Contract assemblers who build mixed batches of electronics need a machine that takes small parts from reels of tape and sets them on printed boards. It stands in an existing line, and they buy it through dealers who also install and service it. They change products several times a day. So one person must be able to load a set of feeders on a trolley beforehand and swap it quickly.

The product is a floor-standing surface-mount pick-and-place machine with a feeder trolley, for indoor use. The maker expects to sell 400 a year. It is a machine builder with its own milling, turning and sheet-metal shop. It can pay for two casting patterns, but for no press tools or moulds. Its large mill reaches no more than 200 mm down between the walls of a big piece.

Customers keep their tape feeders. Each has two 4 mm nose pins, 15 and 50 mm above its seat, and a clip for a 12 mm shaft 264 mm behind the nose.

| Need | Target or limit |
|---|---|
| Rate | 12,000 chips an hour |
| Placing error | 0.06 mm at most |
| Parts | 0.6 x 0.3 mm to 18 mm square, up to 5 g |
| Feeders for 8 mm tape, 17 mm pitch | 70 or more |
| Boards | 50 to 250 mm wide, up to 330 mm long |
| Place in the line | 1,400 mm, filled by the board transport |
| Transport height | 900 mm, settable from 890 to 935 mm |
| Change of the front feeders | one person, 3 minutes |
| Mass | 1,600 kg at most |
| Supply | 400 V three-phase, 3,000 W; air at 0.5 MPa |
| Safety | guards interlocked to ISO 14119; after a power failure nothing stays down on the board |
| Works cost without feeders | 45,000 euros |

# The design

**How many nozzles 12,000 an hour takes**

The front pick line lies 215 mm from the middle of the widest board. At 1.5 m/s and 20 m/s² that trip takes 0.215/1.5 + 1.5/20 = 0.22 s each way. A 30 mm hop between two placings takes 0.08 s. I allow 0.1 s for each vertical stroke that cannot overlap a move, and one shared pick.

| Nozzles | Time allowed | Time needed |
|---|---|---|
| 1 | 0.3 s | 0.64 s |
| 2 | 0.6 s | 0.81 s |
| 3 | 0.9 s | 0.99 s |
| 4 | 1.2 s | 1.17 s |

Four it is. More would add two servos each, against the cost aim. The nozzles stand 17 mm apart like the feeders, so four neighbours are picked at once.

**What moves and what stands still**

| Layout | Verdict |
|---|---|
| Fixed head, feeders on a moving carriage | 70 feeders are 1,190 mm long and must shift by as much: 2,380 mm in a place of 1,400 |
| Board moves in one axis | Shakes parts that only solder paste holds |
| Head on an overhead gantry | Board and feeders stand still; chosen |

Two banks of 40 slots face each other across the board. The head travels 750 mm in X, so each nozzle reaches each slot, with 3 mm to spare at the left. In Y it goes to +300 mm; the rear pick line is at +290.

**Driving the gantry**

| Y drive | Verdict |
|---|---|
| Ball screw 20 x 20 | 1.5 m/s needs 4,500 rpm; with 1 m free it whips near 2,600 |
| Linear motors | Fast enough, but against the cost aim |
| Toothed belts with linear scales | Chosen |

I estimate beam and head at 55 kg, so 20 m/s² takes 1,100 N. Two 2.4 N m servos at 40 mm a turn give 2 x 2.4 x 2π/0.04 x 0.93 = 700 N continuously and 2,100 N at peak. Each side has its own motor. A single one would act about 555 mm from the beam's middle, and guide blocks 100 mm apart would have to hold the beam square.

The X head weighs about 10 kg and needs 200 N; two 1.3 N m servos give 380 N. They stand at the two ends of one belt, so the head is never more than half their distance from a driven pulley. All four drives share the cartridge, the shaft and the two pulleys on it: a 20 to 60 tooth stage, then a 24-tooth pulley on a 40 mm wide 5M belt.

Each Y belt is tensioned to 1,000 N, so neither run goes slack when the peak puts 1,050 N on it. Both runs pull on a pulley that overhangs the frame. The Y drive plates are therefore 12 mm steel, three times as stiff as aluminium. The X belt needs only 600 N, and its plates stay aluminium.

The beam is cast aluminium, 1,006 x 150 x 87 mm, with ribs from 13 mm thick between its back pockets. It holds about 6.1 litres of metal: 16 kg, where iron would be 44 kg and add 550 N to each start. Urethane buffers of 20 J end the travel; in Y four share 0.5 x 55 x 1.5² = 62 J.

**The head**

A detour over a fixed camera would use up the last 0.03 s, so a laser unit on the head measures the parts on the way. The turning motors are 20 mm wide at 17 mm pitch, so they stand in front and behind in turn. Each nozzle has a 0.1 N m servo on a ball screw of 10 mm lead: 0.5 m/s, and 54 N after losses.

Holding 5 g at 20 m/s² in both axes at once by friction of 0.3 takes about 0.52 N. At 0.8 bar of vacuum that is a 2.9 mm bore, far wider than the smallest chip. No one nozzle does both, so a changer holds 14 in two rows at the same pitch.

When power fails, two springs lift a bar under all four sliders; a 16 mm air cylinder otherwise holds it down. I estimate 23 N of lift at the top against 21.6 N needed.

**A frame the mill can finish**

The frame is one iron casting with outer walls from 16 mm. With rails and drives it comes to about 1,000 kg. Walls of 24 mm would add 8 mm on some 4.2 m², about 240 kg, and break the mass limit. The Y rail seats are milled with their shoulders. The decks lie 255 and 311 mm lower, out of the mill's reach. The seats there for conveyor, table, nozzle changer and banks are 5 mm pads of steel-filled epoxy, poured against a master that stands on the rail seats.

**Boards from 50 to 250 mm**

The front rail is fixed, and two linked Tr14 x 3 screws move the rear one. Three belt sections let one board wait, one be filled and one leave. A 32 mm cylinder (400 N at 0.5 MPa, before friction) lifts blades that pinch the board's edges under steel lips, whatever its thickness up to 4 mm.

**Swapping a feeder set**

If the whole trolley were clamped to the frame, its welds and castors would set the pick position. Instead, guides lead it in from 20 mm aside. Two 50 mm cylinders (about 900 N each after friction and return spring) then lift the bank 15 mm off it onto locating pins. A full bank weighs about 80 kg. Bolted slots in the trolley's legs follow the machine's height. The rear bank is fixed, and its feeders change one by one.

**Pieces and processes**

| Pieces | Material | Process and what it asks |
|---|---|---|
| Frame | cast iron | sand cast with cores; 1° draft, 4 mm stock |
| Beam | aluminium A356 | sand cast; pockets open to the back |
| Carriage, banks, conveyor rails | aluminium 6061-T6 | milled from plate |
| Drive shafts | 42CrMo4 | turned, keyed |
| Lift brackets, Y drive plates | steel S235 | laser cut, then drilled or bored |
| Covers, hoods, bin | steel DC01 | laser cut, folded, powder coated |
| Trolley | steel S235 | sawn tube, welded |

The two patterns go to frame and beam. Everything else needs no pattern, mould or press tool. Guide rails, belts, servos, ball screws, splines, cylinders, laser and camera are bought.

**Cables, assembly, service**

One energy chain runs along the right side and one behind the beam. The electrics sit on a tray in the rear bay. Pads and feet come first, then table, conveyor, nozzle changer, rear bank and lifters, Y rails and drives, beam, head, energy chains and electrics. Covers and cables go on in turn, and the trolley docks last. Two hoods open 75° for service. There the gas springs give 2 x 200 N x 77 mm = 31 N m, against about 17 N m of hood weight.

**Check against the brief**

The model that follows does not yet have the stronger lift springs, the further nozzles and the stronger Y motors asked for below, and they hold up its release.

| Target | Verdict |
|---|---|
| 12,000 an hour | Front feeders within 215 mm to either side of the board's middle: 1.17 s a cycle, to be tested. Missed from the outermost front feeders (about 1.29 s, 11,200 an hour) and from the rear ones (about 1.37 s, 10,500 an hour; on the narrowest board 1.50 s, 9,600), so common parts belong in the middle of the front bank. Question to the buyer: is that enough, or must every feeder reach 12,000, with stronger and dearer drives? |
| 0.06 mm | To be tested; 1 µm scales on X and both Y sides |
| Parts | Missed as yet: the only nozzle drawn has a 0.6 mm bore, twice the width of the smallest chip and too small to hold 5 g. A finer and a wider one must be drawn, then tested; 18 mm parts need every second nozzle, and wider feeders that take more than one slot |
| 70 feeders | Met: 80 |
| Customers' feeders | Met: pin holes 15 and 50 mm above the seat, 12 mm shaft 264 mm behind the nose |
| Boards | Met: 50 to 250 mm wide, 330 mm long |
| Place in the line | Met: rails of 1,400 mm |
| Height 890 to 935 mm | Met: the feet give about 888 to 944 |
| Change in 3 minutes | To be tested; front bank only |
| 1,600 kg | Met: 1,400 kg |
| 400 V three-phase | Met: the transformer has taps for 200 to 415 V |
| 3,000 W | To be tested: servos of 2,300 W and 24 V loads of 890 W exceed it if all run at full load together. But the servos pull in bursts: five starts a cycle to 1.5 m/s in both axes take 5 x 0.5 x (55 + 10) x 1.5²/1.17 = 310 W on average. That leaves 3,000 - 890 - 310 = 1,800 W for friction and losses; the mean draw must be measured |
| Air at 0.5 MPa | Cylinders sized for it; flow to be tested |
| Guards | Coded switches on hoods and trolley, two stop channels; to be tested |
| Power failure | Missed as yet: the springs have 1.4 N to spare, so each lot is gauged. Springs 7% weak would lift 0.93 x 23 = 21.4 N against 21.6 needed, and a little more friction would use up the rest too. Stronger springs must be worked out for the weakest of a lot and the stiffest sliders, and the air cylinder that stretches them may have to grow; then the release is to be tested |
| Cost | Not costed; shared drives, belts and untooled sheet work serve it, but the parts list must be priced before release |

Other weak spots:
- If every move were in Y, the motors would give 740 N (root mean square) against 700 rated, so their heat needs a test. For such boards the control keeps to 18 m/s²: 55 x 18 x √(0.58/1.20) = 690 N, and 1.20 s a cycle still makes 12,000 an hour. But the two 60-tooth wheels alone act like 2.7 kg more, which makes about 720 N, and the rotors come on top. So Y motors of a higher rating must be chosen, with servo drives to match. The cycle passes by under 0.2% on an estimate of stroke time, so heat and cycle must be tested at that setting too.
- Full width travel takes 67 turns of the crank.
- The frame may cast with voids under the ends of its middle deck, so risers or chills must be settled with the foundry, and the first castings are to be checked there.
- The narrowest board lies off the table cylinder's axis and is pinched with about half the force; whether that holds it still is to be tested.
- Spent tape from the rear bank leaves through the rear guard into a bin that the user provides, if the buyer agrees; that is still to be asked.

design.py (build123d, millimetres) builds the pieces and their assembly, and ends with product, the parts list, where each made piece names the folder of its shop programs. Its other words: bodies: what moves as one, the first standing still; joins: how the copies of a body hold; joints: a tree, each at 0 in the pose drawn; stops: copies that meet at the end of a range; loops: pins that close a linkage; couples: gears, screws, belts and cables; followers: pushed along until they touch; springs: their two ends; order: each copy with the way it comes from, and how far; show: about six seconds of the product at work; yearly: how many are made in a year; spec: the ratings, loads, sizes and flows of such a product; drives: what moves each axis; tools: tool points with their payload; harnesses: wires and cables with their ends, holds and runs, cut to length. Part 1 of 7:

FILE: design.py
"""High-speed SMT pick-and-place machine: belt-driven gantry, four-nozzle head, conveyor, feeder trolley."""

import math
from collections import defaultdict
from contextlib import contextmanager
from dataclasses import dataclass, replace

from build123d import *


# Cabinet
HALF_W = 630  # side covers
HALF_D = 680  # lower covers
BROW_D = 696  # hoods and the upper part of the pillars
TOP = 1440
SILL = 105  # lower edge of frame and covers
JOG_Z = (893, 917)  # where the pillars step forward
BAY_X, BAY_W = -55, 750  # feeder bay
BAY_L, BAY_R = BAY_X - BAY_W / 2, BAY_X + BAY_W / 2
SKIN, STOUT, HEAVY = 1.5, 2, 3  # plain panels, panels that carry others, and what a hand leans on
HOOD_Z, HINGE_Y, HINGE_Z, HOOD_OPEN = 948, 338, 1444, 75
WINDOW_W, WINDOW_Z = 640, (1050, 1374)

# Frame casting
DECK, MID_DECK, LUG_X, LUG_Z = 664, 720, (500, 605), 150
GROUT = 5
DECK_PAD, MID_PAD = DECK + GROUT, MID_DECK + GROUT  # levelled seats on the decks
WALL, DRAFT, STOCK = 16, 1, 4
FOOT_X, FOOT_Y = 580, 640
FIXTURE_X, FIXTURE_D = 530, 7  # holes by which it is screwed down for milling

# Gantry
GANTRY_X, GANTRY_HALF = -40, 507  # middle between the Y rails, and half their distance
Y_SEAT, Y_RAIL_MID, X_RAIL_L, Y_RAIL_L, RAIL_PITCH = 975, 50, 1000, 1020, 60
Y_SHOULDER, X_SHOULDER = 4, 2  # datum edges that the rails are laid against
HEAD_X, HEAD_Y = 35, -365  # middle of the nozzle row
X_TRAVEL, Y_REACH = 750, (-500, 300)
OVERHANG = 115  # nozzles to the seats of the X rails
BEAM_HALF, BEAM_D, BEAM_Z = 502, 85, (1030, 1180)
X_RAIL_Z, X_BELT_Z = (1058, 1152), 1105
X_BLOCK_X, Y_BLOCK_Y = 75, (-15, 85)
X_PULLEY_X, X_PULLEY_Y = 533, 1.3
Y_BELT_X, Y_DRIVE_Y, Y_IDLER_Y, FOOT_T = 555, 622, -538, 15
FOOT_HALF, CARRIAGE_HALF = 86, 104  # the ends that meet the buffers
BUFFER_D, BUFFER_L, BUFFER_GAP = 20, 30, 3

# Belt drives, HTD 5M: 20 to 60 teeth, then 24 teeth, give 40 mm a motor turn
PITCH_5M, MOTOR_TEETH, WHEEL_TEETH, DRIVE_TEETH = 5, 20, 60, 24
LAND_5M, BACK_5M = 0.57, 1.2  # the belt's land inside its pitch line, and its back outside
BELT_W, STAGE_W, STAGE_C = 40, 20, 94.6
DRIVE_R = DRIVE_TEETH * PITCH_5M / math.tau
Y_BELT_Z = BEAM_Z[0] - FOOT_T - BACK_5M - DRIVE_R

# Head
NOZZLE_PITCH, TIP_Z, Z_STROKE, Z_LEAD = 17, 938, 40, 10
NOZZLE_X = [(k - 1.5) * NOZZLE_PITCH for k in range(4)]
THETA_SPAN, Z_SPAN, SCREW_Y = 38.5, 45, 45
PLATE_Y = (75, 87)  # carriage plate
BASE_Z, SLIDER_Z, SCREW_PLATE_Z, HEAD_DECK_Z = (998, 1024), (1100, 1116), (1138, 1156), (1176, 1184)

# Conveyor and banks
BELT_TOP, CONVEYOR_L = 900, 1400
FRONT_RAIL_Y, BOARD_L, BOARD_W, NARROWEST = -200, 330, 250, 50
SLOT_PITCH, SLOTS, PICK_Y, BANK_Z = 17, 40, -290, (775, 800)
REEL_D, REEL_Y, REEL_Z = 178, -860, 768
LOADED_SLOTS = [*range(3, 10), *range(11, 15), *range(16, 25), *range(27, 31), *range(32, 37)]

UP, DOWN, RIGHT, LEFT, BACK, FRONT = (Vector(v) for v in ((0, 0, 1), (0, 0, -1), (1, 0, 0), (-1, 0, 0), (0, 1, 0), (0, -1, 0)))
SIDES = (-1, 1)
HERE, HALF_TURN, CUT = Location(), Rot(0, 0, 180), Mode.SUBTRACT

# Datums of the sub-assemblies; heights are always from the floor
GANTRY = Pos(GANTRY_X, 0)
BEAM = Pos(GANTRY_X, HEAD_Y + OVERHANG)
HEAD = Pos(HEAD_X, HEAD_Y)
BAY = Pos(BAY_X, 0)

ALU, ALU_SHEET, SHEET, STEEL, STAINLESS = "aluminium 6061-T6", "aluminium 5052-H32", "steel DC01", "mild steel S235", "stainless steel 304"
FREE_STEEL, FREE_STAINLESS = "free-cutting steel 11SMnPb30", "stainless steel 303"
WHITE, IVORY, BLACK, ZINC, SATIN = "#dde2e8 paint", "#e4e5e6 plastic", "black plastic", "zinc steel", "aluminium"

PRESS, TIGHT = 0.02, 0.01  # interference of large bearing seats and plugs, and of small seats and journals

# Metric threads: pitch, clearance hole, counterbore, cap head, key
THREAD = {2: (0.4, 2.4, 4.2, 3.8, 1.5), 3: (0.5, 3.4, 6.5, 5.5, 2.5), 4: (0.7, 4.5, 8, 7, 3), 5: (0.8, 5.5, 10, 8.5, 4), 6: (1, 6.6, 11, 10, 5), 8: (1.25, 9, 15, 13, 6), 10: (1.5, 11, 18, 16, 8)}
CLINCH = {3: (4.2, 6.3, 1.5), 4: (5.4, 7.9, 2), 5: (6.4, 8.7, 2)}  # clinch nuts: hole, body, height
WASHER = {3: (3.2, 7, 0.5), 5: (5.3, 10, 1), 6: (6.4, 12, 1.6), 8: (8.4, 16, 1.6)}  # ISO 7089: bore, outside, thickness


# ---------------------------------------------------------------- Features

def aim(at, way):
    """A place whose z axis points along way."""
    return Plane(origin=at, z_dir=way).location


def block(x0, x1, y0, y1, z0, z1, mode=Mode.ADD):
    with Locations(((x0 + x1) / 2, (y0 + y1) / 2, (z0 + z1) / 2)):
        Box(abs(x1 - x0), abs(y1 - y0), abs(z1 - z0), mode=mode)


def rods(d, starts, way, length, mode=Mode.ADD):
    with Locations(*[aim(Vector(p) + way * length / 2, way) for p in starts]):
        Cylinder(d / 2, length, mode=mode)


def holes(d, starts, way, depth):
    rods(d, starts, way, depth, CUT)


def bores(d, starts, way, depth, both_ends=True):
    """Seats to H7, with lead-in chamfers."""
    holes(d, starts, way, depth)
    with Locations(*[aim(p, way) for p in starts], *[aim(Vector(p) + way * depth, -way) for p in starts if both_ends]):
        Cone(d / 2 + 0.3, d / 2, 0.3, align=(Align.CENTER, Align.CENTER, Align.MIN), mode=CUT)


def outline(corners):
    """A sketch through corners (u, v) or (u, v, radius)."""
    with BuildSketch() as sketch:
        Polygon(*[c[:2] for c in corners], align=None)
        for u, v, radius in (c for c in corners if len(c) == 3):
            fillet(sketch.vertices().sort_by_distance((u, v, 0))[0], radius)
    return sketch.sketch


def oblong(u0, u1, v0, v1, radius):
    return [(u0, v0, radius), (u1, v0, radius), (u1, v1, radius), (u0, v1, radius)]


def mirrored(corners):
    """A whole outline from its right half."""
    return [*corners, *[(-c[0], *c[1:]) for c in reversed(corners)]]


def hexagon(across):
    return [(across / math.sqrt(3) * math.cos(k * math.pi / 3), across / math.sqrt(3) * math.sin(k * math.pi / 3)) for k in range(6)]


def prism(axis, start, end, corners, mode=Mode.ADD):
    """Extrudes an outline along x (corners in y, z), y (in x, z) or z (in x, y)."""
    plane, way = {"x": (Plane.YZ, RIGHT), "y": (Plane.XZ, BACK), "z": (Plane.XY, UP)}[axis]
    extrude(Pos(way * min(start, end)) * (plane * outline(corners)), amount=abs(end - start), dir=way, mode=mode)


def turned(start, steps, lead=0.0, mode=Mode.ADD):
    """Revolves steps (diameter, up to z) about z; lead chamfers the two ends, or the two mouths of a bore."""
    corners, z = [], start
    for d, end in steps:
        corners += [(d / 2, z), (d / 2, end)]
        z = end
    if lead:
        (r0, _), (r1, _), flare = corners[0], corners[-1], lead if mode == CUT else -lead
        corners = [(r0 + flare, start), (r0, start + lead), *corners[1:-1], (r1, z - lead), (r1 + flare, z)]
    revolve(Plane.XZ * outline([(0, start), *corners, (0, z)]), Axis.Z, mode=mode)


def folded(axis, start, end, path, t, radius=None):
    """Sheet of thickness t, folded along a path; the metal lies to the left of the path."""
    points, radius = [Vector(*p) for p in path], radius or t
    ways = [(b - a).normalized() for a, b in zip(points, points[1:])]
    near, far = [], []
    for p, a, b in zip(points, [ways[0], *ways], [*ways, ways[-1]]):
        q, turn = p + UP.cross(a + b) * (t / (1 + a.dot(b))), a.cross(b).Z
        near.append((p.X, p.Y, radius + t * (turn > 0)) if abs(turn) > 1e-6 else (p.X, p.Y))
        far.append((q.X, q.Y, radius + t * (turn < 0)) if abs(turn) > 1e-6 else (q.X, q.Y))
    prism(axis, start, end, near + far[::-1])


def flange(a, b, out, way, height, t):
    """A square bend of radius t and its leg. a to b is the outer corner; the web runs toward it along out and ends 2 t short."""
    with BuildSketch() as section:
        with Locations((-2 * t, 2 * t)):
            Circle(2 * t)
            Circle(t, mode=CUT)
            Rectangle(2 * t, 2 * t, align=(Align.MIN, Align.MAX), mode=Mode.INTERSECT)
        with Locations((0, 2 * t)):
            Rectangle(t, height - 2 * t, align=(Align.MAX, Align.MIN))
    run = Vector(b) - Vector(a)
    extrude(Plane(a, x_dir=out, z_dir=out.cross(way)) * section.sketch, amount=run.length, dir=run.normalized())


def pan(x0, x1, y0, y1, z, height, t):
    """An open box with its floor at z."""
    u0, u1, v0, v1 = x0 + 2 * t, x1 - 2 * t, y0 + 2 * t, y1 - 2 * t
    block(u0, u1, v0, v1, z, z + t)
    for x, out in ((x0, LEFT), (x1, RIGHT)):
        flange((x, v0, z), (x, v1, z), out, UP, height, t)
    for y, out in ((y0, FRONT), (y1, BACK)):
        flange((u0, y, z), (u1, y, z), out, UP, height, t)


def square_tube(axis, start, end, size, wall):
    prism(axis, start, end, oblong(-size / 2, size / 2, -size / 2, size / 2, wall + 1))
    prism(axis, start, end, oblong(wall - size / 2, size / 2 - wall, wall - size / 2, size / 2 - wall, 1), CUT)


def belt_loop(r1, r2, span, thick, z0, z1):
    """A belt round a pulley at the origin and another at y = span; its teeth are left off"""
    rise = (r1 - r2) / span
    lean = math.sqrt(1 - rise**2)
    for a, b, mode in ((r1 + thick, r2 + thick, Mode.ADD), (r1, r2, CUT)):
        with BuildSketch(Plane.XY.offset(z0)) as loop:
            with BuildLine():
                near = ThreePointArc((-a * lean, a * rise), (0, -a), (a * lean, a * rise))
                far = ThreePointArc((b * lean, span + b * rise), (0, span + b), (-b * lean, span + b * rise))
                Line(near @ 1, far @ 0)
                Line(far @ 1, near @ 0)
            make_face()
        extrude(loop.sketch, amount=z1 - z0, dir=UP, mode=mode)


def grid(xs, ys, zs):
    return [(x, y, z) for x in xs for y in ys for z in zs]


def both(size, middle=0):
    return (middle - size, middle + size)


def row(count, pitch, middle=0):
    return [middle + (k - (count - 1) / 2) * pitch for k in range(count)]


def circle(diameter, z, angles=(45, 135, 225, 315)):
    return [(diameter / 2 * math.cos(math.radians(a)), diameter / 2 * math.sin(math.radians(a)), z) for a in angles]


# ---------------------------------------------------------------- Screws

@dataclass(frozen=True)
class Screws:
    """A pattern of like screws. grip is what they clamp; sheet is the wall behind that, if it has clinch nuts."""
    head: str
    d: int
    length: int
    grip: float
    seats: tuple
    sheet: float = 0
    washer: bool = False

    def at(self, *places):
        return replace(self, seats=tuple(place * seat for place in places for seat in self.seats))

    @property
    def depth(self):
        return math.ceil(self.length - self.grip + 2 * THREAD[self.d][0])

    def cut(self, d, top, bottom):
        with Locations(*[seat * Pos(0, 0, (top + bottom) / 2) for seat in self.seats]):
            Cylinder(d / 2, top - bottom, mode=CUT)

    def clear(self, sunk=0):
        """Clearance holes, with counterbores of that depth."""
        self.cut(THREAD[self.d][1], 0, -self.grip)
        if sunk:
            self.cut(THREAD[self.d][2], sunk, 0)
        if self.head == "Sunk":
            with Locations(*self.seats):
                Cone(self.d / 2, 1.12 * self.d, 0.62 * self.d, align=(Align.CENTER, Align.CENTER, Align.MAX), mode=CUT)

    def slots(self, way, travel):
        """Slots that let the piece be shifted along way."""
        for seat in self.seats:
            with BuildSketch(Plane(seat.position, x_dir=way, z_dir=axis_of(seat))) as slot:
                SlotCenterToCenter(travel, self.d + 1 if self.washer else THREAD[self.d][1])
            extrude(slot.sketch, amount=-self.grip, mode=CUT)

    def clinch(self):
        self.cut(CLINCH[self.d][0], -self.grip, -self.grip - self.sheet)

    def tap(self, through=0):
        """Tapped holes: through a wall of that thickness, or blind with the core drilled deeper."""
        pitch = THREAD[self.d][0]
        self.cut(self.d, -self.grip, -self.grip - (through or self.depth))
        if not through:
            self.cut(self.d - pitch, -self.grip, -self.grip - self.depth - 2 * pitch)

    def threads(self, through=0):
        return [thread(self.d, (seat * Pos(0, 0, -self.grip)).position, (seat * Pos(0, 0, -self.grip - (through or self.depth))).position) for seat in self.seats]


def screws(d, length, grip, out, seats, head="Cap", **more):
    return Screws(head, d, length, grip, tuple(aim(p, out) for p in seats), **more)


def thread(d, start, end, male=False, pitch=None):
    return {"male": male, "d": d, "pitch": pitch or THREAD[d][0], "from": list(start), "to": list(end)}


def make_screw(head, d, length):
    pitch, _, _, across, key = THREAD[d]
    shank = [(0, -length), (d / 2 - 0.6 * pitch, -length), (d / 2, 0.6 * pitch - length)]
    crown, key = {
        "Cap": ([(d / 2, 0), (across / 2, 0), (across / 2, 0.9 * d), (across / 2 - 0.1 * d, d)], key),
        "Button": ([(d / 2, 0), (0.95 * d, 0), (0.95 * d, 0.1 * d), (0.75 * d, 0.38 * d), (0.42 * d, 0.55 * d)], 0.62 * d),
        "Sunk": ([(d / 2, -0.62 * d), (1.12 * d, 0)], 0.62 * d),
        "Set": ([(d / 2, 0)], d / 2),
    }[head]
    top = crown[-1][1]
    with BuildPart() as screw:
        revolve(Plane.XZ * outline([*shank, *crown, (0, top)]), Axis.Z)
        prism("z", top - 0.4 * d, top, hexagon(key), CUT)
    return screw.part


def make_nut(d, across, height):
    with BuildPart() as nut:
        prism("z", 0, height, hexagon(across))
        holes(d, [(0, 0, 0)], UP, height)
    return nut.part


def make_ring(bore, *steps):
    """A bearing ring, bush or spacer that stands on z = 0."""
    with BuildPart() as ring:
        turned(0, steps)
        holes(bore, [(0, 0, 0)], UP, steps[-1][1])
    return ring.part


# ---------------------------------------------------------------- Parts list and order of assembly

PIECES, PLACES, BODIES = {}, defaultdict(list), defaultdict(list)
ORDER, JOINS, JOINTS, COUPLES, DRIVES, STOPS, LOOPS, SPRINGS, FOLLOWERS = [], [], [], [], [], [], [], [], []
BENCHES = [ORDER]
STANDARD = {"Cap": "ISO4762", "Button": "ISO7380", "Sunk": "ISO10642", "Set": "ISO4026"}
UNSHAKEN = ("frame", "trolley", "bank", "front hood", "rear hood")


def made(name, material, finish, **more):
    PIECES[name] = {"folder": name.lower().replace(" ", "_"), "material": material, "finish": finish, **more}


def bought(name, sold_as, material=None, finish=None, grams=None, **more):
    PIECES[name] = {key: value for key, value in dict(bought=sold_as, material=material, finish=finish, grams=grams, **more).items() if value}


def route(way, travel):
    return {"path": way} if isinstance(way, list) else {"from": list(way), "travel": travel}


def copy_of(piece, body, at):
    PLACES[piece].append(at)
    BODIES[body].append(f"{piece}-{len(PLACES[piece])}")
    return BODIES[body][-1]


def put(piece, body, at=HERE, way=UP, travel=40, **joined):
    """Adds one copy, which comes from way; press=copy, glue=copy and so on join it."""
    name = copy_of(piece, body, at)
    BENCHES[-1].append({"put": [name], **route(way, travel)})
    JOINS.extend([name, other, how] for how, other in joined.items())
    return name


def unit(parts, at=HERE, way=UP, travel=40):
    """Adds the parts (piece, body) or (piece, body, place in the unit) of a bought unit in one step."""
    names = [copy_of(piece, body, at * shift[0] if shift else at) for piece, body, *shift in parts]
    BENCHES[-1].append({"put": names, **route(way, travel)})
    return names


def loop_on(piece, body, at):
    name = copy_of(piece, body, at)
    BENCHES[-1].append({"put": [name], "in_place": "wound"})
    return name


def axis_of(at, way=UP):
    return (at * Pos(way)).position - at.position


def fasten(pattern, body, at=HERE, travel=0, lock=False):
    """Set screws, and screws on all that a drive moves, get thread lock."""
    size, names = f"M{pattern.d}x{pattern.length}", []
    piece = f"{pattern.head} screw {size}" + ", thread lock" * (lock or pattern.head == "Set" or body not in UNSHAKEN)
    bought(piece, f"{STANDARD[pattern.head]} {size}")
    for seat in pattern.at(at).seats:
        if pattern.washer:
            put(f"Washer M{pattern.d}", body, seat, axis_of(seat), 5)
            seat *= Pos(0, 0, WASHER[pattern.d][2])
        names.append(put(piece, body, seat, axis_of(seat), travel or pattern.length + 1))
    return names


def put_sheet(piece, body, patterns, at=HERE, way=UP, travel=40):
    """Adds a sheet into which the clinch nuts of those screws have been pressed."""
    with bench(f"{piece} {len(PLACES[piece]) + 1} with its nuts", way, travel):
        sheet = put(piece, body, at)
        for pattern in patterns:
            for seat in pattern.at(at).seats:
                put(f"Clinch nut M{pattern.d}", body, seat * aim((0, 0, -pattern.grip - pattern.sheet), DOWN), -axis_of(seat), 5, press=sheet)
    return sheet


def push_aside(names, shift):
    """What is there already stands aside for the last step."""
    BENCHES[-1][-1]["aside"] = {name: list(shift) for name in names}


@contextmanager
def bench(name, way=UP, travel=100):
    """What is put inside is built aside, and then goes in as one."""
    BENCHES.append([])
    yield
    steps = BENCHES.pop()
    BENCHES[-1] += [{"group": name, "steps": steps}, {"put": ["@" + name], **route(way, travel)}]


def joint(name, kind, on, at, axis, moves=None, **more):
    JOINTS.append({"name": name, "type": kind, "on": on, "moves": moves or name, "at": list(at.position), "axis": list(axis), **more})


def couple(follows, drive, between, **more):
    COUPLES.append({"follows": follows, "drive": drive, "between": between, **more})


def drive(name, by, rated, peak, speed):
    DRIVES.append({"joint": name, "by": list(by), "rated": rated, "peak": peak, "speed": speed})


def bearing(size, housing, fixed, turning, at, way, travel=12):
    """A rolling bearing, pressed into its housing; gives the inner ring."""
    outer, inner = unit([(f"Bearing {size} outer", fixed), (f"Bearing {size} inner", turning)], at, way, travel)
    JOINS.append([outer, housing, "press"])
    return inner


# Rolling bearings: what they are sold as, and bore and steps of the inner and of the outer ring
BEARINGS = {
    "NUP203": ("cylindrical roller bearing NUP203, 17 x 40 x 12, 20 kN", (17, (25, 12)), (25.2, (40, 12))),
    "3003": ("double-row ball bearing 3003-2Z, 17 x 35 x 14, 9 kN", (17, (22.8, 14)), (23, (35, 14))),
    "6001": ("BEARING 6001", (12, (17, 8)), (17.2, (28, 8))),
    "625": ("BEARING 625", (5, (8.5, 5)), (8.7, (16, 5))),
    "F6700": ("flanged ball bearing F6700ZZ, 10 x 15 x 4", (10, (11.8, 4)), (12, (16.5, 1), (15, 4))),
    "F684": ("flanged ball bearing F684ZZ, 4 x 9 x 4", (4, (6, 4)), (6.2, (10.3, 1), (9, 4))),
}
for size, (sold_as, *_) in BEARINGS.items():
    for ring in ("inner", "outer"):
        bought(f"Bearing {size} {ring}", sold_as, "bearing steel", "bright steel")
for d in CLINCH:
    bought(f"Clinch nut M{d}", f"CLINCH M{d}")
for d in WASHER:
    bought(f"Washer M{d}", f"ISO7089 M{d}")


def make_clinch_nut(d):
    hole, body, height = CLINCH[d]
    with BuildPart() as nut:
        turned(-0.9, [(hole, 0), (body, height)])
        holes(d, [(0, 0, -1)], UP, height + 1)
    return nut.part


def make_washer(d):
    return make_ring(WASHER[d][0], WASHER[d][1:])


def make_bearing(size, ring):
    return make_ring(*BEARINGS[size][1 if ring == "inner" else 2])


def make_shaft(d, start, end, flat=0):
    """A motor's or cylinder's moving part, with a flat of that length toward +x at its end."""
    with BuildPart() as shaft:
        turned(start, [(d, end)], 0.3)
        if flat:
            block(d / 2 - 0.5, d, -d, d, end - flat, end, CUT)
    return shaft.part


PIN_SEAT = 10  # pressed length of a locating pin


def make_diamond_pin(d, head):
    """The second pin of a pair: its head is relieved along x, towards the round one, and only stops turning."""
    land, tip, waist = d / 8, d / 2 + 0.1, d / 2 - 0.5
    with BuildPart() as pin:
        turned(0, [(d, head + PIN_SEAT)], 0.3)
        for side in both(1):
            prism("z", 0, head, [(side * x, y) for x, y in ((land, tip), (waist, 0), (land, -tip), (d, -tip), (d, tip))], CUT)
    return pin.part


def diamond_pin(name, d, head):
    bought(name, f"diamond locating pin, head {d} g6 x {head}, shank {d} m6 x {PIN_SEAT}", "steel", "bright steel")


# ---------------------------------------------------------------- What the frame carries

Y_RAILS = [GANTRY * Pos(s * GANTRY_HALF, Y_RAIL_MID, Y_SEAT) * Rot(0, 0, 90) for s in SIDES]
Y_RAIL_FIX = screws(6, 25, 13, UP, grid(row(17, RAIL_PITCH), [0], [13]))

# A drive's origin is the middle of its belt pulley; z runs along the shaft, and the motor lies toward +y
Y_DRIVES = [GANTRY * Plane((s * Y_BELT_X, Y_DRIVE_Y, Y_BELT_Z), x_dir=FRONT * s, z_dir=LEFT * s).location for s in SIDES]
CARTRIDGE_Z, DRIVE_PLATE_Z, STAGE_Z, MOTOR_PLATE_Z = (26, 79), (75, 87), (93, 117), (121, 131)
PLATE_SIDES = (HERE, Pos(0, 0, sum(DRIVE_PLATE_Z)) * Rot(0, 180, 0))  # the drive plates turn over for the right side
Y_PLATE_FIX = screws(6, 25, 12, UP, grid((-72, -122), (-30, -56), [DRIVE_PLATE_Z[1]]))
Y_PLATE_FIXES = [Y_PLATE_FIX.at(Y_DRIVES[0]), Y_PLATE_FIX.at(Y_DRIVES[1] * Pos(194, 0))]

IDLER_BLOCKS = [GANTRY * Pos(s * GANTRY_HALF, Y_IDLER_Y, Y_SEAT) for s in SIDES]
IDLER_H = Y_BELT_Z - Y_SEAT
IDLER_FORKS = [IDLER_BLOCKS[0] * Pos(0, 0, 2 * IDLER_H) * Rot(0, 180, 0), IDLER_BLOCKS[1]]  # the block turns over for the left side
IDLER_FIX = screws(8, 55, 2 * IDLER_H, UP, grid(both(12), both(17), [2 * IDLER_H]), washer=True)
Y_STOP_OUT = (Y_REACH[1] - Y_REACH[0]) / 2 + FOOT_HALF + BUFFER_GAP + BUFFER_L
# A stop's origin is on the rail's seat, and +y leads away from the rail. The front ones stand on the wall, the rear ones lie on its end
FRONT_STOPS, REAR_STOPS = ([GANTRY * Pos(s * GANTRY_HALF, Y_RAIL_MID, Y_SEAT) * turn * Pos(0, Y_STOP_OUT) for s in SIDES] for turn in (HALF_TURN, HERE))
FRONT_STOP_FIX = screws(8, 80, 62, UP, grid([0], (9, 25), [62]))
REAR_STOP_FIX = screws(10, 40, 20, BACK, grid([0], [20], (-14, -34)))

WIDTH_SCREW_X, WIDTH_GUIDE_X, WIDTH_Z, STAND_Y = 460, 410, 850, (-220, 120)
STANDS = [GANTRY * Pos(0, y) * turn for y in STAND_Y for turn in (HALF_TURN, HERE)]
STAND_FIX = screws(6, 30, 15 + GROUT, UP, grid((345, 380), [0], [MID_PAD + 15]))
TABLE = Pos(BAY_X, FRONT_RAIL_Y + BOARD_W / 2, MID_PAD)
TABLE_GUIDES = [Pos(x, 0) for x in both(115)]
TABLE_GUIDE_FIX = screws(4, 20, 6 + GROUT, UP, circle(32, 6, (90, 270)))
LIFT_X, LIFT_Y, LIFT_T, BRACKET_PAD_X = 354, -480, 12, (404, 434)
LIFTERS = [BAY * Pos(s * LIFT_X, LIFT_Y, DECK_PAD) for s in SIDES]
BANK_POST_X, BANK_POST_Y = 338, 380
BANK_STANDS = [BAY * turn * Pos(BANK_POST_X, BANK_POST_Y * s, DECK_PAD) for turn, s in ((HALF_TURN, -1), (HERE, 1))]
LIFTER_FIX, BANK_STAND_FIX = (screws(8, 30, LIFT_T + GROUT, UP, grid(both(sum(BRACKET_PAD_X) / 2, BAY_X), ys, [DECK_PAD + LIFT_T])) for ys in (row(3, 60, LIFT_Y), both(25, BANK_POST_Y)))
STATION = Pos(BAY_X, 212)
STATION_POSTS = [STATION * Pos(x, 0, MID_PAD) for x in both(150)]
STATION_STUD = screws(8, 25, 10 + GROUT, UP, [(0, 0, 10)], "Set")
Y_CHAIN_X = 590
TROUGH_POSTS = [Pos(Y_CHAIN_X - 42, y, DECK) for y in both(320)]
TRAY = Pos(BAY_X, 465, LUG_Z)
TRAY_FIX = screws(6, 12, 3, UP, grid(both(370), both(160), [3]))
CABLE_SHELF_FIX = screws(5, 12, 3, UP, grid(both(415, BAY_X), [556], [DECK + 3]))
SADDLE_FIX = screws(3, 8, 2, UP, [(0, 0, 2)], "Sunk")
BAY_PANEL_FIX = screws(4, 8, SKIN, UP, grid(row(3, 270, GANTRY_X), [-232], [MID_DECK + SKIN]), "Button")
EARTH_SPOTS = {"supply": (548, -555), "transformer": (558, 412), "bar": (-495, 455), "Pillar front right": (412, -545), "Panel front right": (566, -530),
               "Right skirt": (548, -390), "Right cover": (548, -430), "Pillar rear right": (545, 540)}  # masked from the paint
EARTH_FIX = screws(5, 12, 2, UP, [(x, y, DECK + 2) for x, y in EARTH_SPOTS.values()])  # each clamps a ring terminal on a serrated washer
CORNER_X = {-1: (-565, -480), 1: (375, 560)}  # screws of the corner panels and pillars

# Compact air cylinders by bore: across, length, rod. The table's stands on its seat, the lifters hang under theirs
CYLINDER = {50: (64, 70, 20), 32: (46, 54, 16)}
CYLINDER_FIX = {50: screws(6, 80, CYLINDER[50][1], DOWN, [(s * 25, s * 25, 0) for s in SIDES]),
                32: screws(5, 70, CYLINDER[32][1] + GROUT, UP, [(s * 17, s * 17, CYLINDER[32][1]) for s in SIDES])}


def corner_fix(side, end):
    return screws(6, 16, 2 * STOUT, UP, grid(CORNER_X[side], [end * 588], [DECK + 2 * STOUT]))


# ---------------------------------------------------------------- Frame

BOXES_X, BOX_Y, MID_Y, Y_WALL = ((-590, -457), (347, 590)), 600, 240, (-572, 572)
BAYS_Y = ((WALL - BOX_Y, -MID_Y), (WALL - MID_Y, MID_Y - WALL), (MID_Y, BOX_Y - WALL))
PAD_X, PAD_Y, PAD_H = Y_BELT_X - DRIVE_PLATE_Z[0], (485, 564), 50  # seats of the Y drives
SHOULDER_Y, WALL_TOP = (-450, 470), Y_SEAT + Y_SHOULDER + STOCK
# The mill does not reach down to the decks. So their seats are poured in steel-filled epoxy, against a ground
# master that stands on the seats of the Y rails, and are level with those within 0.03
SEAT_PADS = {  # width, depth, places, the screws that pass them
    "Lifter pad": (30, 150, [BAY * Pos(x, LIFT_Y, DECK) for x in both(sum(BRACKET_PAD_X) / 2)], LIFTER_FIX),
    "Bank pad": (30, 84, [BAY * Pos(x, BANK_POST_Y, DECK) for x in both(sum(BRACKET_PAD_X) / 2)], BANK_STAND_FIX),
    "Stand pad": (90, 24, [at * Pos(377, 0, MID_DECK) for at in STANDS], STAND_FIX.at(*STANDS)),
    "Cylinder pad": (52, 52, [TABLE * Pos(0, 0, -GROUT)], CYLINDER_FIX[32].at(TABLE)),
    "Bush pad": (46, 46, [TABLE * at * Pos(0, 0, -GROUT) for at in TABLE_GUIDES], TABLE_GUIDE_FIX.at(*TABLE_GUIDES).at(TABLE)),
    "Post pad": (32, 32, [at * Pos(0, 0, -GROUT) for at in STATION_POSTS], STATION_STUD.at(*STATION_POSTS)),
}


def make_seat_pad(name):
    width, depth, places, pattern = SEAT_PADS[name]
    with BuildPart() as pad:
        prism("z", 0, GROUT, oblong(*both(width / 2), *both(depth / 2), 4))
        pattern.at(places[0].inverse()).clear()
    return pad.part


def drafted(x0, x1, y0, y1, z0, z1, radius, mode=Mode.ADD, draft=DRAFT):
    """A block with these sizes at z1, which grows toward z0 by the draft."""
    grow = abs(z1 - z0) * math.tan(math.radians(draft))
    with BuildPart() as lump:
        with BuildSketch():
            Rectangle(abs(x1 - x0) + 2 * grow, abs(y1 - y0) + 2 * grow)
        extrude(amount=z1 - z0, taper=draft)
        fillet(lump.edges().group_by(Axis.Z)[1], radius)
    add(Pos((x0 + x1) / 2, (y0 + y1) / 2, z0) * lump.part, mode=mode)


def frame_outside():
    for x0, x1 in BOXES_X:
        drafted(x0, x1, -BOX_Y, BOX_Y, SILL, DECK, 16)
    drafted(-540, 460, -MID_Y, MID_Y, SILL, MID_DECK, 8)
    for s in SIDES:
        drafted(s * LUG_X[0], s * LUG_X[1], -670, 670, SILL, LUG_Z, 20)  # lugs of the feet
        drafted(BAY_X + s * 355, BAY_X + s * 420, 200, 650, SILL, LUG_Z, 10)  # ledge of the tray
        drafted(*both(24, GANTRY_X + s * GANTRY_HALF), *Y_WALL, DECK - 5, WALL_TOP, 6)
        drafted(GANTRY_X + s * (PAD_X - 3), GANTRY_X + s * GANTRY_HALF, *PAD_Y, DECK - 5, Y_SEAT + STOCK, 2)


def frame_hollows(mode):
    """Rooms and windows, with the prints of their cores."""
    for s, (x0, x1) in zip(SIDES, BOXES_X):
        for y0, y1 in BAYS_Y:
            drafted(x0 + WALL, x1 - WALL, y0, y1, SILL - 40, DECK - 24, 15, mode, DRAFT / 2)
            prism("x", s * 540, s * 660, oblong(y0 + 50, y1 - 50, 220, 480, 40), mode)
        prism("x", *both(70, GANTRY_X + s * GANTRY_HALF), oblong(-270, 180, 745, 925, 15), mode)  # the conveyor passes here
        drafted(BAY_X + s * 13, BAY_X + s * 385, WALL - MID_Y, MID_Y - WALL, SILL - 40, MID_DECK - 22, 15, mode, DRAFT / 2)


def make_frame():
    with BuildPart() as frame:
        frame_outside()
        frame_hollows(CUT)
        block(-HALF_W, HALF_W, -HALF_D, HALF_D, Y_SEAT, WALL_TOP, CUT)
        for s in SIDES:
            block(*[GANTRY_X + s * (GANTRY_HALF + x) for x in (GUIDE[25][0] / 2, 24)], *SHOULDER_Y, Y_SEAT, Y_SEAT + Y_SHOULDER)
        block(-HALF_W, HALF_W, Y_RAIL_MID + Y_STOP_OUT, HALF_D, Y_SEAT - PAD_H, Y_SEAT, CUT)
        block(*both(PAD_X, GANTRY_X), PAD_Y[0] - 10, PAD_Y[1] + 10, Y_SEAT - PAD_H, Y_SEAT, CUT)
        for pattern in (Y_RAIL_FIX.at(*Y_RAILS), *Y_PLATE_FIXES, IDLER_FIX.at(*IDLER_BLOCKS), FRONT_STOP_FIX.at(*FRONT_STOPS), REAR_STOP_FIX.at(*REAR_STOPS), STAND_FIX.at(*STANDS),
                        TRAY_FIX.at(TRAY), CYLINDER_FIX[32].at(TABLE), TABLE_GUIDE_FIX.at(*TABLE_GUIDES).at(TABLE), *[corner_fix(s, e) for s in SIDES for e in SIDES]):
            pattern.tap()
        for pattern in (LIFTER_FIX, BANK_STAND_FIX, STATION_STUD.at(*STATION_POSTS), POST_STUD.at(*TROUGH_POSTS), CABLE_SHELF_FIX, BAY_PANEL_FIX, EARTH_FIX,
                        FEEDER_SENSOR_FIX.at(*FEEDER_SENSORS), SADDLE_FIX.at(*PLACES["Tie saddle"])):
            pattern.tap()
        holes(25, grid(both(FOOT_X), both(FOOT_Y), [SILL]), UP, LUG_Z - SILL)
        holes(FIXTURE_D, grid(both(FIXTURE_X), both(FOOT_Y), [SILL]), UP, LUG_Z - SILL)
    return frame.part


BAY_PANEL_Y = -MID_Y - 14
# A safety switch's origin is the middle of its mounting face
SWITCH_FIX = screws(3, 20, 16, UP, grid([0], both(6), [16]), sheet=SKIN)
TROLLEY_SWITCH = Plane((BAY_X - 296, BAY_PANEL_Y, 612), x_dir=RIGHT, z_dir=FRONT).location
ACTUATOR_FIX = screws(3, 20, 13, UP, grid(both(9.5), [0], [13]), sheet=STOUT)


def make_bay_panel():
    y, top = BAY_PANEL_Y, MID_DECK + SKIN
    with BuildPart() as panel:
        folded("x", *both(325, GANTRY_X), [(y + 29, top), (y, top), (y, SILL + 5)], SKIN)
        BAY_PANEL_FIX.clear()
        SWITCH_FIX.at(TROLLEY_SWITCH).clinch()
    return panel.part


def make_safety_switch():
    """Both contacts are open unless its coded actuator stands within 5 mm; nothing on it can be held down."""
    with BuildPart() as switch:
        prism("z", 0, SWITCH_FIX.grip, oblong(-12, 12, -11, 11, 2))
        SWITCH_FIX.clear()
    return switch.part


def make_switch_actuator():
    with BuildPart() as actuator:
        prism("z", 0, ACTUATOR_FIX.grip, oblong(-17, 17, -7, 7, 2))
        ACTUATOR_FIX.clear()
    return actuator.part


def make_levelling_foot():
    with BuildPart() as foot:
        revolve(Plane.XZ * outline([(0, 0), (70, 0), (70, 12, 3), (30, 26, 12), (19, 44), (19, 50), (12, 50), (12, 212), (10, 215), (0, 215)]), Axis.Z)
        prism("z", 50, 70, hexagon(32))
    return foot.part


POST_STUD = screws(8, 20, 10, UP, [(0, 0, 10)], "Set")


def make_post(length):
    with BuildPart() as post:
        turned(0, [(25, length)], 0.5)
        screws(8, 14, 0, DOWN, [(0, 0, 0)]).tap()
        screws(8, 14, 0, UP, [(0, 0, length)]).tap()
    return post.part


def stand_post(piece, at, stud=POST_STUD):
    fasten(stud, "frame", at)
    put(piece, "frame", at)


made("Frame", "cast iron", "#23282c paint")
bought("Levelling foot", "levelling foot M24, 140 disc, 20 kN", "steel", "bright steel", threads=[thread(24, (0, 0, 72), (0, 0, 215), True, 3)])
bought("Foot nut", "hexagon nut M24, ISO 4032", "steel", ZINC, threads=[thread(24, (0, 0, 0), (0, 0, 21), pitch=3)])
FRAME = put("Frame", "frame")
for name, (width, depth, places, _) in SEAT_PADS.items():
    bought(name, f"steel-filled epoxy resin for levelling, {width * depth * GROUT / 1000:.0f} ml", "resin", "#55595e plastic")
    ORDER.append({"put": [copy_of(name, "frame", at) for at in places], "in_place": "poured"})
made("Bay panel", SHEET, WHITE)
for name in ("Trolley switch", "Hood switch"):
    bought(name, "coded magnetic safety switch, ISO 14119 type 4, two contacts, 24 V 0.5 A", "PBT", BLACK)
bought("Coded magnet", "coded magnet 34 x 14 x 13, ISO 14119 type 4", "PBT", BLACK)
put_sheet("Bay panel", "frame", [SWITCH_FIX.at(TROLLEY_SWITCH)])
fasten(BAY_PANEL_FIX, "frame")
put("Trolley switch", "frame", TROLLEY_SWITCH, FRONT)
fasten(SWITCH_FIX, "frame", TROLLEY_SWITCH, lock=True)
for foot in grid(both(FOOT_X), both(FOOT_Y), [0]):
    with bench(f"foot {len(PLACES['Levelling foot']) + 1}", DOWN, 115):
        put("Levelling foot", "frame", Pos(foot))
        put("Foot nut", "frame", Pos(foot) * Pos(0, 0, SILL - 21), UP, 135)
    put("Foot nut", "frame", Pos(foot) * Pos(0, 0, LUG_Z), UP, 70)


# ---------------------------------------------------------------- Air cylinders and support table

def make_cylinder_barrel(bore):
    across, length, rod = CYLINDER[bore][:3]
    with BuildPart() as barrel:
        prism("z", 0, length, oblong(*both(across / 2), *both(across / 2), 6))
        holes(rod + 0.1, [(0, 0, length)], DOWN, length - 2)
        CYLINDER_FIX[bore].clear()
        rods(11, grid([0], [across / 2], (10, length - 10)), BACK, 12)  # push-in fittings
    return barrel.part


def make_cylinder_rod(bore, start, end):
    with BuildPart() as rod:
        turned(start, [(CYLINDER[bore][2], end)], 0.5)
        holes(8, [(0, 0, end)], DOWN, 14)
    return rod.part


def air_cylinder(name, sold_as, threads, barrel_threads=None):
    bought(f"{name} barrel", sold_as, "aluminium", SATIN, threads=barrel_threads)
    bought(f"{name} rod", sold_as, "steel", "chrome", threads=threads)


TABLE_Z, TABLE_STROKE, BOARD_T, LIP_Z = (65, 75), 30, 1.6, 905
TABLE_FIX = screws(8, 20, 10, UP, [(0, 0, TABLE_Z[1])], "Sunk")
TABLE_ROD_FIX = screws(6, 20, 10, UP, [(0, 0, TABLE_Z[1])], "Sunk")
# The table carries the pins and, near its top, a blade on each rail; they are of one height, and would reach the lips at full stroke.
# So the cylinder stalls on a board of any thickness, with its edges pinched between blades and lips and the pins just under it
PIN_H = LIP_Z - TABLE_STROKE - MID_PAD - TABLE_Z[1]
BLADE_LEG_X, BLADE_TOP = 90, BELT_TOP - 0.2
BLADE_LIFT = LIP_Z - BLADE_TOP


def make_support_table():
    with BuildPart() as table:
        prism("z", *TABLE_Z, oblong(-155, 155, -115, 115, 10))
        for x in both(BLADE_LEG_X):
            prism("z", *TABLE_Z, oblong(*both(14, x), *both(BOARD_W / 2), 3))
        TABLE_FIX.clear()
        TABLE_ROD_FIX.at(*TABLE_GUIDES).clear()
    return table.part


def make_table_bush():
    with BuildPart() as bush:
        turned(0, [(42, 6), (21, 62)])
        holes(12.04, [(0, 0, 0)], UP, 62)
        TABLE_GUIDE_FIX.clear()
    return bush.part


def make_table_guide():
    with BuildPart() as guide:
        turned(3, [(12, TABLE_Z[0])], 0.8)
        TABLE_ROD_FIX.tap()
    return guide.part


def make_support_pin():
    with BuildPart() as pin:
        revolve(Plane.XZ * outline([(0, 0), (11, 0), (11, 12), (4, 16), (4, PIN_H - 10), (1, PIN_H), (0, PIN_H)]), Axis.Z)
    return pin.part


air_cylinder("Table cylinder", "compact air cylinder 32 x 30 with position switch, inside thread M8", [thread(8, (0, 0, TABLE_Z[0]), (0, 0, TABLE_Z[0] - 14))])
bought("Table bush", "flanged PTFE-lined bronze guide bush 12, long", "bronze", "bronze")
bought("Support pin", "board support pin with magnet base", "steel", "bright steel")
made("Table guide", FREE_STAINLESS, "stainless steel")
made("Support table", STEEL, ZINC)
TABLE_CYLINDER = unit([("Table cylinder barrel", "frame"), ("Table cylinder rod", "table")], TABLE)
fasten(CYLINDER_FIX[32], "frame", TABLE)
for guide in TABLE_GUIDES:
    put("Table bush", "frame", TABLE * guide)
    fasten(TABLE_GUIDE_FIX, "frame", TABLE * guide)
    put("Table guide", "table", TABLE * guide, UP, 70)
put("Support table", "table", TABLE)
fasten(TABLE_FIX, "table", TABLE)
fasten(TABLE_ROD_FIX.at(*TABLE_GUIDES), "table", TABLE)
joint("table", "slide", "frame", TABLE, UP, range=[0, TABLE_STROKE])
drive("table", TABLE_CYLINDER, 330, 390, 100)


# ---------------------------------------------------------------- Conveyor

SECTION_X, SECTION_C, ROLLER_D, RAIL_T, RAIL_LOW = row(3, 470), 424, 29, 10, 832
ROLLER_Z = BELT_TOP - 1 - ROLLER_D / 2
MOTOR_END = (1, 1, -1)  # the end of each section that is driven
STEPPER_X = [x + end * SECTION_C / 2 for x, end in zip(SECTION_X, MOTOR_END)]
IDLER_X = [x - end * SECTION_C / 2 for x, end in zip(SECTION_X, MOTOR_END)]
SCREWS_X, GUIDES_X = both(WIDTH_SCREW_X, GANTRY_X), both(WIDTH_GUIDE_X, GANTRY_X)
STAND_T, STAND_TOP, WIDTH_LEAD = 20, 872, 3
STOPPER_X = BAY_X + BOARD_L / 2 + 6.2
SENSOR_X, BOARD_WAY, PIN_Y = (-610, 60, 610), 850, -100
# Pins that are slid into the front row for a narrow board: x, and how far behind that row they stand
MIDDLE_PINS = {f"middle pin {k}": spot[:2] for k, spot in enumerate(grid(row(3, 100), [75], [0]) + grid(both(70), [155], [0]), 1)}
BED_W, EDGE_BELT_W, LIP_W = 3.6, 3, 5.3
BLADE_FIX = screws(3, 5, 0, BACK, grid(both(BLADE_LEG_X), [BED_W], [884]))  # its two shoulder screws
RAIL_STAND_FIX = screws(5, 16, 5, BACK, grid(both(435, GANTRY_X), [-5], (842, 860)))
STOPPER_FIX = screws(3, 30, 24, BACK, grid(both(9, STOPPER_X), [24], [848]))
SENSOR_FIX = screws(3, 20, 14, BACK, grid(both(7), [14], [852]))
GUIDE_SET = screws(6, 16, 0, UP, [(WIDTH_GUIDE_X, 0, WIDTH_Z + 24)], "Set")
ROLLER_SET = screws(3, 5, 0, RIGHT, [(7, 0, 10)], "Set")
STEPPER_FIX = screws(3, 10, 6, UP, grid(both(15.5), both(15.5), [6]))
AXLE_FIX = screws(5, 25, 6 + RAIL_T, UP, [(0, 0, 6)])
FLANGE_FIX = screws(4, 12, 5, BACK, grid(both(18), [RAIL_T + 5], [0]))


def on_rail(x, inward, depth=0):
    """A place on a rail's inner face, whose z axis points across the conveyor."""
    return Plane((x, -inward * depth, ROLLER_Z), x_dir=UP, z_dir=BACK * inward).location


def blade_place(inward):
    return BAY * (HERE if inward > 0 else HALF_TURN)


def lip_fix(inward):
    return screws(3, 8, 2, UP, grid(row(6, 255), [-inward * RAIL_T / 2], [LIP_Z + 2]), "Button")


def make_conveyor_rail(inward):
    with BuildPart() as rail:
        prism("y", 0, -inward * RAIL_T, mirrored([(CONVEYOR_L / 2, RAIL_LOW, 20), (CONVEYOR_L / 2, LIP_Z)]))
        for x in SECTION_X:
            prism("y", 0, inward * BED_W, oblong(*both(SECTION_C / 2 - 22, x), BELT_TOP - 24, BELT_TOP - 1.1, 3))  # the belt's bed
        BLADE_FIX.at(blade_place(inward)).tap()
        lip_fix(inward).tap()
        AXLE_FIX.at(*[on_rail(x, inward) for x in IDLER_X]).slots(RIGHT, 8)  # the idlers are drawn out until the belts are stretched by 0.7%
        STEPPER_FIX.at(*[on_rail(x, inward, RAIL_T) for x in STEPPER_X]).clear(4)
        holes(22.1, grid(STEPPER_X, [0], [ROLLER_Z]), FRONT * inward, RAIL_T)
        holes(22.1, grid([*SCREWS_X, *GUIDES_X], [0], [WIDTH_Z]), FRONT * inward, RAIL_T)
        if inward > 0:
            RAIL_STAND_FIX.clear(5)
            STOPPER_FIX.tap(RAIL_T)
            SENSOR_FIX.at(*[Pos(x, 0) for x in SENSOR_X]).tap(RAIL_T)
        else:
            FLANGE_FIX.at(*[Pos(x, 0, WIDTH_Z) for x in (*SCREWS_X, *GUIDES_X)]).tap(RAIL_T)
    return rail.part


def make_front_rail():
    return make_conveyor_rail(1)


def make_rear_rail():
    return make_conveyor_rail(-1)


def make_rail_lip():
    with BuildPart() as lip:
        prism("z", LIP_Z, LIP_Z + 2, oblong(*both(CONVEYOR_L / 2), -RAIL_T, LIP_W, 2))
        lip_fix(1).clear()
    return lip.part


def make_clamp_blade():
    y, waist, foot = BED_W + 0.15, BLADE_TOP - 28, BLADE_TOP - PIN_H
    inner, outer = both(10, BLADE_LEG_X)
    with BuildPart() as blade:
        prism("y", y, y + SKIN, mirrored([(inner, waist, 3), (inner, foot, 2), (outer, foot, 2), (outer, waist, 3), (135, waist, 3), (135, BLADE_TOP, 3)]))
        with BuildSketch(Plane.XZ.offset(-y)):
            with Locations(*[(seat.position.X, seat.position.Z - BLADE_LIFT / 2) for seat in BLADE_FIX.seats]):
                SlotOverall(BLADE_LIFT + 4, 4.3, rotation=90)
        extrude(amount=-SKIN, mode=CUT)
    return blade.part


def make_conveyor_stand():
    with BuildPart() as stand:
        prism("y", *both(STAND_T / 2), [(335, MID_PAD), (474, MID_PAD), (474, STAND_TOP, 4), (395, STAND_TOP, 4), (395, MID_PAD + 15, 8), (335, MID_PAD + 15)])
        bores(16, [(WIDTH_GUIDE_X, -STAND_T / 2, WIDTH_Z)], BACK, STAND_T)
        bores(14, [(WIDTH_SCREW_X, -STAND_T / 2, WIDTH_Z)], BACK, STAND_T)
        holes(5, grid([435], [-STAND_T / 2], (842, 860)), BACK, STAND_T)
        GUIDE_SET.tap(20)
        STAND_FIX.clear()
    return stand.part


def make_width_guide():
    with BuildPart() as guide:
        turned(0, [(15.98, STAND_Y[1] - STAND_Y[0] + STAND_T)], 1)
    return guide.part


def make_width_screw():
    """Its journals lie under the thread's root of 10.5, and pass the nut's bore of 11."""
    with BuildPart() as screw:
        turned(STAND_Y[0] - 30, [(9.96, STAND_Y[0] + 12.1), (14, STAND_Y[1] - 12.1), (9.96, STAND_Y[1] + 34)], 0.5)
    return screw.part


def make_flanged_sleeve(bore):
    with BuildPart() as sleeve:
        rods(22, [(0, 0, 0)], BACK, 35)
        prism("y", RAIL_T, RAIL_T + 5, oblong(-24, 24, -13, 13, 8))
        holes(bore, [(0, 0, 0)], BACK, 35)
        FLANGE_FIX.clear()
    return sleeve.part


COLLAR_SET = screws(4, 6, 0, RIGHT, [(14, 0, 5)], "Set")
SLEEVE_SET = screws(4, 6, 0, RIGHT, grid([10.98], [0], both(8)), "Set")
LINK_SET = screws(4, 6, 0, RIGHT, [(10.98, 0, 17)], "Set")

def make_stop_collar():
    with BuildPart() as collar:
        add(make_ring(16, (28, 10)))
        COLLAR_SET.tap(8)
    return collar.part


def make_crank_sleeve():
    with BuildPart() as sleeve:
        turned(-15, [(20, 15)], 0.5)
        holes(10, [(0, 0, -15)], UP, 30)
        SLEEVE_SET.tap(8)
    return sleeve.part


def make_crank_shaft():
    length = HALF_D + STAND_Y[0] - 30 + 12
    with BuildPart() as shaft:
        turned(0, [(10, length)])
        holes(4, [(-5, 0, length - 6)], RIGHT, 10)  # for the pin of the crank key
    return shaft.part


def make_drive_roller():
    with BuildPart() as roller:
        turned(0.5, [(ROLLER_D, BED_W), (ROLLER_D + 1.6, 7), (14, 13.5)])
        holes(5, [(0, 0, 0)], UP, 14)
        ROLLER_SET.tap(6)
    return roller.part


def make_idle_roller():
    with BuildPart() as roller:
        turned(0.5, [(ROLLER_D, BED_W), (ROLLER_D + 1.6, 7)])
        turned(0.5, [(16 - TIGHT, 6), (13, 7)], 0.3, CUT)
    return roller.part


def make_edge_belt():
    with BuildPart() as belt:
        belt_loop(ROLLER_D / 2, ROLLER_D / 2, SECTION_C, 1, *both(EDGE_BELT_W / 2))
    return belt.part


def make_stepper_case():
    with BuildPart() as case:
        prism("z", -34, 0, oblong(-21, 21, -21, 21, 5))
        turned(0, [(22, 2)])
        holes(5.1, [(0, 0, 2)], DOWN, 30)
        STEPPER_FIX.tap(5)
    return case.part


def make_stopper_barrel():
    with BuildPart() as barrel:
        prism("z", 834, 866, oblong(*both(13, STOPPER_X), 0, 24, 2))
        holes(6.1, [(STOPPER_X, 15, 866)], DOWN, 30)
        STOPPER_FIX.clear()
    return barrel.part


def make_stopper_finger():
    with BuildPart() as finger:
        turned(0, [(12, 24)], 0.5)
        screws(6, 7, 0, DOWN, [(0, 0, 0)]).tap()
    return finger.part


def make_board_sensor():
    with BuildPart() as sensor:
        block(-11, 11, 0, 14, 846, 864)
        rods(5, [(0, 10, 864)], UP, 1)
        SENSOR_FIX.clear()
    return sensor.part


def make_work_board():
    with BuildPart() as board:
        prism("z", 0, BOARD_T, oblong(*both(BOARD_L / 2), *both(BOARD_W / 2 - 0.3), 3))
        with Locations(*grid(row(5, 55), row(3, 60), [BOARD_T + 0.5])):
            Box(12, 8, 1)
    return board.part


def pitch_radius(teeth, pitch):
    return teeth * pitch / math.tau


def toothed_wheel(teeth, pitch, land, z0, z1, rim):
    """The grooved body of a timing pulley between two flanges."""
    r = pitch_radius(teeth, pitch) - land
    turned(z0, [(2 * (r + rim), z0 + 1), (2 * r, z1 - 1), (2 * (r + rim), z1)])
    if pitch > 2:  # finer grooves are left off
        holes(0.6 * pitch, circle(2 * r - 0.1 * pitch, z0 + 1, [(k + 0.5) * 360 / teeth for k in range(teeth)]), UP, z1 - z0 - 2)


SPROCKET_TEETH, CHAIN_PITCH = 14, 6.35
SPROCKET_R = CHAIN_PITCH / 2 / math.sin(math.pi / SPROCKET_TEETH)


def make_link_sprocket():
    """The teeth end at the pitch circle, where the chain lies"""
    with BuildPart() as sprocket:
        turned(0, [(18, 4.6), (2 * SPROCKET_R, 7.4), (20, 22)])
        holes(3.3, circle(2 * SPROCKET_R, 4.6, [(k + 0.5) * 360 / SPROCKET_TEETH for k in range(SPROCKET_TEETH)]), UP, 2.8)
        holes(10, [(0, 0, 0)], UP, 22)
        LINK_SET.tap(8)
    return sprocket.part


def make_link_chain():
    """It is closed in place by its connecting link, and runs with 1.5 mm of slack; the links are left off"""
    with BuildPart() as chain:
        belt_loop(SPROCKET_R, SPROCKET_R, 2 * WIDTH_SCREW_X, 2.5, 2.5, 9.5)
    return chain.part


def set_threads(pattern, start, end):
    return [thread(pattern.d, (seat * Pos(0, 0, -start)).position, (seat * Pos(0, 0, -end)).position) for seat in pattern.seats]


def belt(name, sold_as, finish="black rubber"):
    bought(name, sold_as, "rubber", finish, flexible=True)


for name in ("Front rail", "Rear rail"):
    made(name, ALU, "#3a3f44 anodised aluminium")
for name in ("Conveyor stand", "Drive roller", "Idle roller"):
    made(name, ALU, SATIN)
for name in ("Rail lip", "Clamp blade"):
    made(name, STAINLESS, "stainless steel")
for name in ("Crank sleeve", "Crank shaft", "Stopper finger"):
    made(name, FREE_STAINLESS, "stainless steel")
bought("Width guide", "hardened and ground shaft 16 x 360", "steel", "chrome")
bought("Width screw", "lead screw and nut Tr14 x 3, ends machined", "steel", "bright steel")
bought("Width nut", "lead screw and nut Tr14 x 3, ends machined", "bronze", "bronze")
bought("Guide bush", "oil-free guide bush 16, two-bolt flange", "bronze", "bronze")
bought("Screw bush", "flanged sintered bush 10 x 14 x 20", "bronze", "bronze")
bought("Stop collar", "shaft collar 16, DIN 705", "steel", "blackened steel", threads=set_threads(COLLAR_SET, 0, 6))
bought("Link sprocket", "sprocket 04C, 14 teeth, bore 10", "steel", "blackened steel", threads=set_threads(LINK_SET, 1, 6))
bought("Link chain", "roller chain 04C, 304 links with connecting link", "steel", "blackened steel")
bought("Axle nut", "ISO4032 M5")
bought("Blade screw", "shoulder screw 4 x 1.8, M3", "steel", "bright steel", threads=[thread(3, (0, 0, 0), (0, 0, -5), True)])
belt("Edge belt", "antistatic flat belt 3 x 1, endless, 933 long inside", "#1f8f6a rubber")
bought("Stepper case", "stepper motor NEMA 17, 34 long, 0.28 N m, 1.3 A", "steel", "black paint", 220, threads=STEPPER_FIX.threads(5))
bought("Stepper shaft", PIECES["Stepper case"]["bought"], "steel", "bright steel")
bought("Axle shim", "shim ring 5 x 8 x 1", "steel", "bright steel")
air_cylinder("Stopper cylinder", "air cylinder 12 x 10 with position switch, spring return, outside thread M6", [thread(6, (0, 0, 34), (0, 0, 41), True)])
bought("Board sensor", "reflective photo sensor 24 V", "ABS", BLACK)
bought("Work board", "printed circuit board 330 x 250, the machine's work", "FR4", "#14804a plastic", prop=True)

FRONT_RAIL, REAR_RAIL = Pos(0, FRONT_RAIL_Y), Pos(0, FRONT_RAIL_Y + BOARD_W)
STEPPERS = []


def across(x, y, way=BACK):
    return Plane((x, y, WIDTH_Z), x_dir=UP, z_dir=way).location
